Hi, we keep getting asked by synthesis groups for a small Schlenk storage flask with its own valve, for dry, oxygen-free solvents and reagents that sit for months. I'd like us to make the 10 mL size, about 2,000 a year. It has to really hold 10 mL below the valve. Contents will be THF, toluene, dichloromethane or ethanol, and nobody wants grease in the valve. It connects to the vacuum and inert gas line through a standard 14/20 ground socket (14.5 mm at the mouth, 20 mm long, 1 in 10 on the diameter).

In use it's held in a small lab clamp and sees anything from full vacuum to 0.5 bar above atmosphere. The bulb gets dipped in liquid nitrogen (-196 °C) and in baths up to 100 °C. The valve should close gas-tight with no more than 0.5 N·m from the fingers and open fully in under two turns. People want to see from outside how far open it is. Fully open, I want at least 10 mm² of passage all the way through. Leave 20 mm clear between the valve's handle and the socket for gloved fingers. Users must be able to take the valve out by hand, put a cannula up to 3 mm thick straight down into the liquid, and dry the empty body at 120 °C. If someone takes it out with pressure inside, the gas has to escape before anything comes loose.

Glovebox shelves are tight, so keep it under 135 mm tall with the valve open and 80 mm wide, and under 65 g empty. We're a scientific glassblowing shop working on lathes by hand. We can have one moulding tool made for this product, no more.

## Design

**What the flask has to survive**

Vacuum is the larger pressure load: 0.1 MPa from outside, against 0.05 MPa from inside. The valve has to seal after months against solvents that wash out grease and swell most rubbers. The cold and the baths reach only the bulb, so the seals can sit well above it.

A flat bottom would let the flask stand. At this diameter, though, a 1.3 mm flat disc held at its edge would see 0.75 × 0.1 × 13.2² / 1.3² = 7.7 MPa under vacuum, and I allow 7 MPa in borosilicate glass. A ball of the same wall sees 0.1 × 14.5 / (2 × 1.3) = 0.6 MPa. The bulb is therefore a 29 mm ball, and the flask has to hang in its clamp. On a glovebox shelf it would roll, so before release it needs a holder that keeps within the brief's height and width. Some 13 g of arm and socket, about 40 mm out, put the empty flask's weight 13 × 40 / 53 = 10 mm off the ball's axis, so it would roll over in a plain ring. The holder must therefore steady the barrel too, and still let go of the flask for its baths. Its form is still to be worked out. The model that follows does not have this holder yet. The ball's inside holds 9.6 mL, and the neck and throat bring the room under the seat to about 10.6 mL.

**A valve standing over the bulb**

A ground tap needs grease, so it is out. The choice is a soft nose closing on a glass seat. Laid on its side, such a valve would make a lower flask, but a cannula could not go straight down through it. Upright, its bore becomes the filling hole once the plug is out.

The line's socket then goes to one side, mouth up, on an arm that leaves the barrel just above the seat. The arm climbs at 6 degrees, so liquid runs back to the valve, then turns upward on a 20 mm radius. With a 26 mm knob and a 20.5 mm socket bead, the 20 mm finger gap needs at least 43.3 mm between axes, and the width limit allows 55.2 mm. I take 46 mm.

**Driving the nose without grinding it**

A thread cut on the piston itself would turn the nose on its seat at every closing. Two opposed threads with a guided piston would open faster, but only while something keeps the piston from turning. I use one thread, with the piston's head captive in the knob and free to swivel. The nose can stop turning when it touches, and its travel is the same either way.

The thread is round, right-hand, 20 x 3 mm and 1 mm deep, outside the glass and inside the knob's skirt. A 4 mm lift plus 0.2 mm of head play takes 1.4 turns. A 2 mm pitch would take 2.1 and miss the limit. The lead angle is 2.9 degrees, far below the friction angle, so the valve stays where it is left.

The skirt overlaps the glass by 24 mm. The same length standing above the rim would make the open flask about 144 mm tall.

**Seat, throat and the way round the nose**

The throat is 4 mm across: 12.6 mm², with 0.5 mm all round a 3 mm cannula. The seat is a 60 degree cone, polished only from 4 to 5 mm across.

I rate the knob at 0.4 N·m. With friction of 0.25 on the thread's sloping flanks, and its lead, that gives about 400 / (9.5 × 0.35) = 120 N. I estimate that the dry seals take up to 60 N, leaving 60 N over 7.1 mm² of projected seat, or 8.5 MPa. A seat running out to the piston's full 9 mm would get only 1.2 MPa.

At 4 mm of lift the tip stands 3.5 mm above the seat's lower edge, clear of the throat. The 9 mm piston still faces the arm's mouth across a 0.5 mm gap. A plain 6 mm mouth would leave about π × 6 × 0.5 = 9.4 mm² there, below the target. Flaring the mouth with a 4 mm radius roughly doubles that, so the throat stays the narrowest place.

**Keeping solvent off the rubber**

The piston is PTFE, which all four solvents leave alone. PTFE creeps, so an FKM O-ring keeps air out above the arm while the valve is open. FKM swells in THF, so two PTFE ribs wipe the bore ahead of it. They are 10.15 mm across in a 10 mm bore, with 0.15 mm crests that the glass presses to size.

When shut, the lower rib sits over 4 mm above the arm's flare. When open, the ring is still about 5 mm below the end of the straight bore. The 6.9 x 1.8 mm ring lies in a groove 7 mm in diameter and 2.4 mm wide. That squeezes it about 16% and fills about 70% of the groove.

The gap between the ribs also serves as a pointer. Five enamelled ticks, 1 mm apart on the clear barrel, show the lift.

**Letting pressure out before the plug**

The last rib leaves the bore after 17 mm of rise, and the knob leaves its thread after 22 mm. Less the 0.2 mm of head play, that gives 1.6 turns in which gas escapes through the play in the thread while the plug is still held. On the way back, the thread engages before the seals reach the bore. An 18 degree lead-in from the 14 mm mouth then squeezes them gradually.

**Glass from tube, one moulded part**

The flask is borosilicate glass 3.3, worked from tube on the lathe. Pressing or blowing it in moulds would use up the tooling and still leave the seat to finish. The bulb is blown, the throat thickened, the thread tooled, and the arm sealed on and bent. The piece is then annealed. This work asks for round inside corners and a fillet where the arm joins.

The mass limit leaves about 46 g for glass after a 19 g plug, so the bulb, barrel and arm stay at 1.3 to 1.5 mm. Thick glass is kept for the throat, the threaded head and the socket. The bore is polished to ±0.02 mm, because the rib squeeze is only 0.15 mm.

The piston is turned from rod, since PTFE cannot be injection-moulded. Nose, ribs and groove are cut in one chucking to keep them concentric. Its thinnest section above the nose, 7 mm under the ring, carries 120 / 38.5 = 3.1 MPa.

The knob takes the one moulding tool: PA6 on a core that unscrews, with 0.5 degrees of draft outside and eight shallow flutes along the pull. Inside, a boss surrounds the piston's head, and its rim is hot-formed under the head as a lip. PTFE stands the heat that softens nylon. The glass thread is tooled at 19.8 mm and the knob's moulded at 20.2 mm, so hand-tooled glass still runs freely.

The O-ring is the only bought part.

**Putting it together**

The glass is finished and checked for strain first. The knob goes over the piston's head, and a hot tubular die run down to a stop forms the lip. The O-ring is then stretched over the ribs on a fitting cone. The finished plug is lowered into the barrel and screwed home, and each flask is leak-tested open and shut.

**Check against the brief**

- **Capacity:** met as drawn, about 10.6 mL. A ball blown 0.5 mm small inside loses 0.5 mL, so its size needs a tolerance no wider than that.
- **Socket:** met, 14.5 mm at the mouth, 20 mm long with its 0.5 mm lead-in, 1 in 10.
- **Size:** met for the bare flask, 119.7 mm tall when open and 70.8 mm wide.
- **Standing on a glovebox shelf:** missed until the holder is worked out. It may lift the flask by up to 15 mm and add up to 9 mm to its width.
- **Mass:** met, about 53 g (15 cm³ of glass at 2.23 g/cm³ plus the plug).
- **Finger gap:** met, 22.7 mm.
- **Turns to open:** met, 1.4.
- **Visible opening:** met, by the ticks, 7 mm below the knob's skirt.
- **Passage:** met, 12.6 mm² at the throat.
- **Cannula and removable valve:** met, 3 mm through a 4 mm throat once the plug is unscrewed by 22 mm and lifted out.
- **Clamp:** met for jaws up to 15 mm wide, on the 12.7 mm barrel below the arm, where they leave the ticks in view.
- **One moulding tool:** met for the rigid knob, still to be shown for one that slips.
- **2,000 a year:** not shown. That is 40 a week over 50 weeks, so the lathe time per flask must be worked out.
- **Gas out before the plug:** met, by 1.6 turns.
- **Oven at 120 °C:** met for the bare glass, which stands about 500 °C. The plug must not be baked.
- **No grease in the valve, and the four solvents:** met for glass and PTFE. Vapour that passes the ribs can still swell the ring, so its life in THF is to be tested; if it swells too far, the ring must be perfluoroelastomer.
- **Vacuum and 0.5 bar:** the bulb's stress is low; tightness is to be tested, above all over months, when only the PTFE nose closes the bulb and can creep. If it leaks, a spring must press on the piston's head.
- **Closing at 0.5 N·m or less:** to be tested, since it rests on the estimated seal drag. The head's friction under the knob's roof adds about 0.1 × 120 × 4.2 = 50 N·mm.
- **-196 to 100 °C:** to be tested. The throat's glass is over 4 mm thick beside a 1.3 mm wall, so baths must stay on the bulb.

Some weaknesses remain. Nothing limits the torque, so protection from overtightening is missed: 1 N·m from strong fingers gives about 300 N, enough to dent the nose and overload the barrel. At 120 N the plain barrel sees 120 / 48 = 2.5 MPa. How far the arm's mouth raises that must be worked out against 7 MPa, and the barrel thickened there if need be. The model that follows has a rigid knob; before release it must be made to slip on closing, between 0.4 and 0.5 N·m with the nylon dry or damp, and without a second moulding tool. Nothing relieves a shut bulb either. It must be heated only when open to the line's bubbler, frozen no more than half full, and never cooled in liquid nitrogen while open to the gas, which can condense and burst the bulb once it is shut and warms. Each flask must be sold with that warning on a card in its box. The hazard stays open: the buyer has yet to say whether these limits, half filling among them, suit the work. If it must be heated shut, the bulb needs a relief valve; if 10 mL must be frozen, it needs twice the room. The lip is permanent, so knob and piston are replaced together.

design.py (build123d, millimetres) builds the pieces and their assembly, and ends with product, the parts list, where each made piece names the folder of its shop programs. Its other words: bodies: what moves as one, the first standing still; joints: a tree, each at 0 in the pose drawn; holds_by: the pair that keeps a setting, or hand, or load; stops: copies that meet at the end of a range; order: each copy with the way it comes from, and how far; show: about six seconds of the product at work; stands: false if it is held, hung or bolted down; set: formed after fitting; comes_out: pulls right out; yearly: how many are made in a year; spec: the ratings, loads, sizes and flows of such a product; tolerances: datums, sizes and fits that matter, by piece.

FILE: design.py
"""Schlenk storage flask, 10 mL, with a greaseless 0-4 mm PTFE valve and a 14/20 side socket."""
from math import cos, radians, sin, sqrt, tan

from build123d import *


# Flask: heights from the bottom of the bulb
BULB_D, BULB_WALL, NECK_R = 29, 1.3, 12
BARREL_D, BORE_D = 12.7, 10
THROAT_D, THROAT_Z, SEAT_Z = 4, 36, 44.5
SEAT_D, SEAT_ANGLE = 5, 30  # narrow polished band and its half angle
BORE_TOP, LEAD_ANGLE, LEAD_R = 85, 18, 4  # the seals' lead-in, under the knob
MOUTH_D, RIM_Z, RIM_BREAK = 14, 104, 0.6  # threaded mouth
DRIVE_D, DRIVE_PITCH, RUN_OUT = 20, 3, 2.5  # round right-hand thread of the GL form, 1 deep, which runs out down the flare
DRIVE_PLAY = 0.4  # on the diameter: the glass is tooled half of it smaller and the knob moulded half of it larger
ARM_SLOPE, ARM_WALL, SEAL_R = 6, 1.5, 2.5
BEND_R, BEND_TOP = 20, 78
BEND_DS = (9, 9.6, 11, 12.8, 14.7, 16.3, 17.2)  # the arm widens round its bend
SOCKET_X, SOCKET_TOP, SOCKET_D, BEAD_D, BEAD_H = 46, 108.5, 18, 20.5, 5
JOINT_D, JOINT_L, JOINT_TAPER = 14.5, 20, 0.1  # standard taper socket NS 14/20
JOINT_LEAD = 0.5  # lead-in at its mouth
SCALE_Z, TICKS, TICK_STEP = 69, 5, 1
TICK_R, TICK_DEPTH = 0.8, 0.02  # round and no deeper than the enamel that fills them, so the wall is not notched
TICK_FROM, TICK_SHORT, TICK_LONG = 265, 24, 34  # degrees round the barrel

# Piston: heights from the lower edge of the seat
PISTON_D, TIP_D = 9, 3.4
SHANK_D, LAND_L = 9.8, 1  # guides in the bore and backs the O-ring on both sides
HEAD_D, HEAD_H, EDGE_BREAK = 12.5, 3, 0.4  # swivel head
RIB_W, RIB_STEP = 0.8, 2
RIB_D, RIB_CREST = BORE_D + 0.15, 0.15  # narrow crests, which the bore presses to its own size
RING_ID, CORD, RING_Z = 6.9, 1.8, 29.5
GROOVE_D, GROOVE_W = 7, 2.4

# Knob
KNOB_D, KNOB_H, KNOB_Z, KNOB_EDGE, DRAFT = 26, 35.5, 80, 2, 0.5
FLUTES, FLUTE_R, FLUTE_DEPTH = 8, 8, 0.6
KNOB_ROOF, ROOT_R, ENTRY_D, ENTRY_H = 2.5, 0.6, 21, 2  # the entry leads the knob onto its thread
BOSS_WALL, BOSS_BORE = 1.4, HEAD_D + 0.3  # socket for the piston's head
LIP_D, LIP_H, END_PLAY = SHANK_D + 0.4, 1.5, 0.2  # its rim is hot-formed under the head, which stays free to swivel

MOUTH_Z = BORE_TOP + (MOUTH_D - BORE_D) / 2 / tan(radians(LEAD_ANGLE))
ROOF_Z = KNOB_H - KNOB_ROOF
BOSS_H = HEAD_H + END_PLAY + LIP_H
PISTON_TOP = KNOB_Z + ROOF_Z - SEAT_Z  # the knob's roof bears on the head, so the seat is the only stop
OPEN = 360 * (TICKS - 1) * TICK_STEP / DRIVE_PITCH  # degrees to the top of the scale
RING_OUT = 360 * (BORE_TOP - SEAT_Z - RING_Z) / DRIVE_PITCH  # degrees until the O-ring starts to leave the bore
UNSEALED = 360 * (BORE_TOP - SCALE_Z + RIB_STEP / 2) / DRIVE_PITCH  # degrees until the last rib leaves the bore
FREE = 360 * (RIM_Z - KNOB_Z - ENTRY_H) / DRIVE_PITCH  # degrees until the knob leaves its thread
JOINT_Z = SOCKET_TOP - JOINT_L
JOINT_END_D = JOINT_D - JOINT_TAPER * JOINT_L
RIB_ZS = [SCALE_Z - SEAT_Z + side * RIB_STEP / 2 for side in (-1, 1)]
LAND_Z = RING_Z - GROOVE_W / 2 - LAND_L


def seat_rise(d):
    """Height above the seat's lower edge at which its cone is d across."""
    return (d - THROAT_D) / 2 / tan(radians(SEAT_ANGLE))


def bend_plane(angle):
    """The plane across the arm where it climbs at this angle."""
    a = radians(angle)
    centre = (SOCKET_X - BEND_R + BEND_R * sin(a), 0, BEND_TOP - BEND_R * cos(a))
    return Plane(centre, x_dir=(0, 1, 0), z_dir=(cos(a), 0, sin(a)))


BEND_PLANES = [bend_plane(ARM_SLOPE + (90 - ARM_SLOPE) * k / (len(BEND_DS) - 1)) for k in range(len(BEND_DS))]
ARM_L = BEND_PLANES[0].origin.X / cos(radians(ARM_SLOPE))
ARM_ROOT = BEND_PLANES[0].offset(-ARM_L)

# Half sections as (radius, height) or (radius, height, corner radius)
BARREL_OUTSIDE = [(BARREL_D / 2, BORE_TOP - 1, LEAD_R), (DRIVE_D / 2, MOUTH_Z, 2), (DRIVE_D / 2, RIM_Z, 1.2)]
BARREL_INSIDE = [
    (BARREL_D / 2 - BULB_WALL, THROAT_Z, 1.5), (THROAT_D / 2, THROAT_Z, 1),
    (THROAT_D / 2, SEAT_Z), (SEAT_D / 2, SEAT_Z + seat_rise(SEAT_D)),
    (BORE_D / 2, SEAT_Z + seat_rise(SEAT_D) + (BORE_D - SEAT_D) / 2, 2),
    (BORE_D / 2, BORE_TOP, LEAD_R), (MOUTH_D / 2, MOUTH_Z, LEAD_R),
    (MOUTH_D / 2, RIM_Z - RIM_BREAK), (MOUTH_D / 2 + RIM_BREAK, RIM_Z)]
SOCKET_OUTSIDE = [
    (BEND_DS[-1] / 2, BEND_TOP), (SOCKET_D / 2, JOINT_Z - 3), (SOCKET_D / 2, SOCKET_TOP - BEAD_H, 0.6),
    (BEAD_D / 2, SOCKET_TOP - BEAD_H + 1.2, 2), (BEAD_D / 2, SOCKET_TOP, 2.3)]
SOCKET_INSIDE = [
    (BEND_DS[-1] / 2 - ARM_WALL, BEND_TOP), (BEND_DS[-1] / 2 - ARM_WALL, JOINT_Z - 0.6, 1.5),
    (JOINT_END_D / 2, JOINT_Z), ((JOINT_D - JOINT_TAPER * JOINT_LEAD) / 2, SOCKET_TOP - JOINT_LEAD),
    (JOINT_D / 2 + JOINT_LEAD, SOCKET_TOP)]


def bulb_outline(wall):
    """Bulb and neck, this far inside the skin: bottom, equator, start and end of the neck's blend."""
    ball, centre = BULB_D / 2 - wall, BULB_D / 2
    reach, out = BULB_D / 2 + NECK_R, BARREL_D / 2 + NECK_R
    rise = sqrt(reach**2 - out**2)
    return (0, wall), (ball, centre), (ball * out / reach, centre + ball * rise / reach), (BARREL_D / 2 - wall, centre + rise)


def half_section(points, bulb_wall=None):
    """A face between the axis and the points, their corners rounded; on the bulb if its wall is given."""
    corners = [p[:2] for p in points]
    with BuildSketch() as section:
        with BuildLine():
            first = last = (0, corners[0][1])
            if bulb_wall is not None:
                first, equator, blend, last = bulb_outline(bulb_wall)
                TangentArc(blend, last, tangent=ThreePointArc(first, equator, blend) % 1)
            Polyline(last, *corners, (0, corners[-1][1]), first)
        make_face()
        for r, z, radius in (p for p in points if len(p) == 3):
            fillet(section.vertices().sort_by_distance((r, z, 0))[0], radius)
    return section.sketch


def glass_form(barrel, socket, bulb_wall, arm_wall):
    """The flask's skin, or with walls the room inside it."""
    with BuildPart() as form:
        with BuildSketch(Plane.XZ):
            add(half_section(barrel, bulb_wall))
        revolve()
        with BuildSketch(ARM_ROOT):
            Circle(BEND_DS[0] / 2 - arm_wall)
        extrude(amount=ARM_L)
        seal = [e for e in form.edges(Select.LAST) if e.geom_type == GeomType.BSPLINE]
        fillet(seal, SEAL_R + arm_wall)
        for plane, d in zip(BEND_PLANES, BEND_DS):
            with BuildSketch(plane):
                Circle(d / 2 - arm_wall)
        loft()
        with BuildSketch(Plane.YZ.offset(SOCKET_X)):
            add(half_section(socket))
        revolve(axis=Axis((SOCKET_X, 0, 0), (0, 0, 1)))
    return form.part


def make_flask():
    skin = glass_form(BARREL_OUTSIDE, SOCKET_OUTSIDE, 0, 0)
    room = glass_form(BARREL_INSIDE, SOCKET_INSIDE, BULB_WALL, ARM_WALL)
    with BuildPart() as flask:
        add(skin)
        add(room, mode=Mode.SUBTRACT)
        for k in range(TICKS):  # lift scale, 0 to 4 mm
            arc = TICK_LONG if k in (0, TICKS - 1) else TICK_SHORT
            with BuildSketch(Plane.XZ.rotated((0, 0, TICK_FROM - arc))):
                with Locations((BARREL_D / 2 + TICK_R - TICK_DEPTH, SCALE_Z + k * TICK_STEP)):
                    Circle(TICK_R)
            revolve(revolution_arc=arc, mode=Mode.SUBTRACT)
    return flask.part


def make_piston():
    r, crest, shank, head = PISTON_D / 2, RIB_D / 2, SHANK_D / 2, HEAD_D / 2
    with BuildPart() as piston:
        with BuildSketch(Plane.XZ):
            Polygon((0, seat_rise(TIP_D)), (TIP_D / 2, seat_rise(TIP_D)), (r, seat_rise(PISTON_D)),
                    (r, LAND_Z - shank + r), (shank, LAND_Z), (shank, PISTON_TOP - HEAD_H), (head, PISTON_TOP - HEAD_H),
                    (head, PISTON_TOP - EDGE_BREAK), (head - EDGE_BREAK, PISTON_TOP), (0, PISTON_TOP), align=None)
            with Locations(*[(0, z) for z in RIB_ZS]):  # ribs that wipe the bore ahead of the O-ring, with the scale's pointer between them
                Polygon((r, -RIB_W / 2), (crest, -RIB_CREST / 2), (crest, RIB_CREST / 2), (r, RIB_W / 2), align=None)
            with Locations((BORE_D / 2, RING_Z)):
                Rectangle(BORE_D - GROOVE_D, GROOVE_W, mode=Mode.SUBTRACT)
        revolve()
    return piston.part


def make_knob(thread_d=DRIVE_D, boss_h=BOSS_H, lip=True):
    """As it sits on the piston; without the lip, as it leaves the mould."""
    r, socket, lean = KNOB_D / 2, BOSS_BORE / 2, tan(radians(DRAFT))
    with BuildPart() as knob:
        with BuildSketch(Plane.XZ):
            add(half_section([(r, 0), (r - lean * KNOB_H, KNOB_H, KNOB_EDGE)]))
            add(half_section([(ENTRY_D / 2, 0), (thread_d / 2, ENTRY_H), (thread_d / 2, ROOF_Z, ROOT_R),  # skirt, then boss
                              (socket + BOSS_WALL, ROOF_Z, ROOT_R), (socket + BOSS_WALL - lean * boss_h, ROOF_Z - boss_h),
                              (socket + lean * boss_h, ROOF_Z - boss_h), (socket, ROOF_Z, EDGE_BREAK)]), mode=Mode.SUBTRACT)
            if lip:
                with Locations((LIP_D / 2, ROOF_Z - boss_h)):
                    Rectangle(socket + BOSS_WALL / 2 - LIP_D / 2, LIP_H, align=Align.MIN)
        revolve()
        with PolarLocations(r - FLUTE_DEPTH + FLUTE_R, FLUTES):
            Cylinder(FLUTE_R, 3 * KNOB_H, rotation=(0, -DRAFT, 0), mode=Mode.SUBTRACT)
    return knob.part


def make_o_ring():
    with BuildPart() as ring:
        Torus((RING_ID + CORD) / 2, CORD / 2)
    return ring.part


if __name__ == "__main__":
    assembly = Compound(children=[
        Location((0, 0, 0)) * make_flask(),  # Flask-1
        Location((0, 0, SEAT_Z)) * make_piston(),  # Piston-1
        Location((0, 0, SEAT_Z + RING_Z)) * make_o_ring(),  # O-ring-1
        Location((0, 0, KNOB_Z)) * make_knob(),  # Knob-1
    ])


def thread(male, low, high):
    return {"male": male, "d": DRIVE_D, "pitch": DRIVE_PITCH, "from": [0, 0, low], "to": [0, 0, high]}


def knob_act(name, curve):
    """A turn of the knob, as torque in N mm against its angle."""
    return {"act": name, "joint": "valve", "from": curve[0][0], "to": curve[-1][0], "grip": "Knob-1", "at": GRIP,
            "hold": "Flask-1", "by": RUBS, "curve": curve, "source": "worked"}


GLASS_THREAD = thread(True, MOUTH_Z - RUN_OUT, RIM_Z)
KNOB_THREAD = thread(False, ENTRY_H, ROOF_Z - BOSS_H)
UP, DOWN = [0, 0, 1], [0, 0, -1]
GRIP = [KNOB_D / 2 - FLUTE_DEPTH, 0, KNOB_Z + KNOB_H / 2]
OPENING, CLOSING = 150, 200  # N mm to draw and to push the dry seals, which drag with 60 N
RUBS = [["O-ring-1", "Flask-1"], ["Piston-1", "Flask-1"], ["Knob-1", "Flask-1"], ["Piston-1", "Knob-1"]]

product = {
    "name": "Schlenk storage flask with PTFE valve, 10 mL",
    "yearly": 2000,
    "pieces": {
        "Flask": {"folder": "flask", "material": "borosilicate glass 3.3", "finish": "clear", "threads": [GLASS_THREAD]},
        "Piston": {"folder": "piston", "material": "PTFE", "finish": "white plastic"},
        "Knob": {"folder": "knob", "material": "PA6", "finish": "#23252b plastic", "threads": [KNOB_THREAD], "set": True},
        "O-ring": {"bought": f"ORING {RING_ID}x{CORD}", "material": "rubber FKM", "finish": "#3d2a16 rubber"},
    },
    "bodies": {"flask": ["Flask-1"], "knob": ["Knob-1"], "piston": ["Piston-1", "O-ring-1"]},
    # The piston rises and falls with the knob, whether or not it turns; the swivel only spares the nose and the seals
    "joints": [
        {"name": "valve", "type": "screw", "on": "flask", "moves": "knob", "at": [0, 0, RIM_Z], "axis": UP,
         "pitch": DRIVE_PITCH, "range": [0, FREE], "comes_out": True},
        {"name": "stem", "type": "hinge", "on": "knob", "moves": "piston", "at": [0, 0, KNOB_Z + ROOF_Z - HEAD_H / 2],
         "axis": DOWN, "holds_by": ["Piston-1", "Flask-1"]},
    ],
    "stops": [{"joint": "valve", "at": 0, "between": ["Piston-1", "Flask-1"]}],
    "order": [
        {"put": ["Flask-1"]},
        {"group": "plug", "steps": [
            {"put": ["Piston-1"]},
            {"put": ["Knob-1"], "from": UP, "travel": 35},  # then a hot tubular die, run down to a stop, forms the lip
            {"put": ["O-ring-1"], "from": DOWN, "travel": 32}]},  # stretched over the ribs on a fitting cone
        {"put": ["@plug"], "from": UP, "travel": 62},  # lowered in, then screwed home
    ],
    "show": [{"move": {"valve": turn, "stem": turn}, "seconds": seconds} for turn, seconds in ((OPEN, 1.5), (UNSEALED, 2), (0, 3))],
    "tolerances": {  # the ribs are 0.08 to 0.22 tight
        "Flask": {"features": [{"at": [-BORE_D / 2, 0, KNOB_Z], "size": [-0.02, 0.02], "ra": 0.1}]},
        "Piston": {"features": [{"at": [RIB_D / 2, 0, z], "size": [-0.05, 0.05], "ra": 0.4} for z in RIB_ZS]}},
    "stands": False,  # round bottom: it hangs in a clamp
    "spec": {
        "size": [(BULB_D + BEAD_D) / 2 + SOCKET_X, BULB_D, KNOB_Z + KNOB_H],
        "mates": [["Flask-1", "NS 14/20 socket"]],
        "wetted": ["Flask-1", "Piston-1"],
        "meets": ["THF", "toluene", "dichloromethane", "ethanol"],
        # The range is the bulb's, and the valve stays out of the bath. It is heated only with the valve open to the
        # line's bubbler, which is its relief, and frozen no more than half full
        "range_c": [-196, 120],
        "bar": 1,
        "grams": 53,
        "loads": [{"joint": "valve", "newton_metres": 0.4}, {"in": "Flask-1", "bar": 1}],
        "flows": [{"of": "solvent vapour", "bar": 1, "in": [SOCKET_X, 0, SOCKET_TOP - 2], "out": [0, 0, BULB_D / 2],
                   "open": {"valve": OPEN}, "shut": {"valve": 0}, "bore": THROAT_D}],
        "acts": [
            {"act": "lift", "mate": "lift", "grip": "Flask-1", "at": [-BARREL_D / 2, 0, SCALE_Z - 5],
             "curve": [[0, 0], [1, 0.5], [50, 0.5]], "source": "worked"},
            {"act": "ground joint", "mate": "NS 14/20 cone", "hold": "Flask-1", "at": [SOCKET_X, 0, SOCKET_TOP], "by": ["grease"],
             "curve": [[0, 0], [18, 1], [19.5, 5], [20, 15]], "source": "usual values"},
            knob_act("open valve", [[0, 280], [30, OPENING], [OPEN, OPENING]]),
            knob_act("unscrew plug", [[OPEN, OPENING], [RING_OUT, OPENING], [RING_OUT + 240, 50], [UNSEALED, 25], [UNSEALED + 60, 5], [FREE, 5]]),
            {"act": "pull plug out", "mate": "valve plug", "grip": "Knob-1", "at": GRIP, "hold": "Flask-1",
             "curve": [[0, 0.2], [38, 0.2]], "source": "worked"},
            knob_act("refit plug", [[FREE, 5], [UNSEALED + 60, 5], [UNSEALED, 35], [RING_OUT + 240, 65], [RING_OUT, CLOSING], [OPEN, CLOSING]]),
            knob_act("close valve", [[OPEN, CLOSING], [30, CLOSING], [0, 380]]),
            {"act": "ground joint off", "mate": "NS 14/20 cone", "hold": "Flask-1", "at": [SOCKET_X, 0, SOCKET_TOP], "by": ["grease"],
             "curve": [[0, 15], [0.5, 4], [2, 1], [20, 0]], "source": "usual values"},
        ],
    },
}
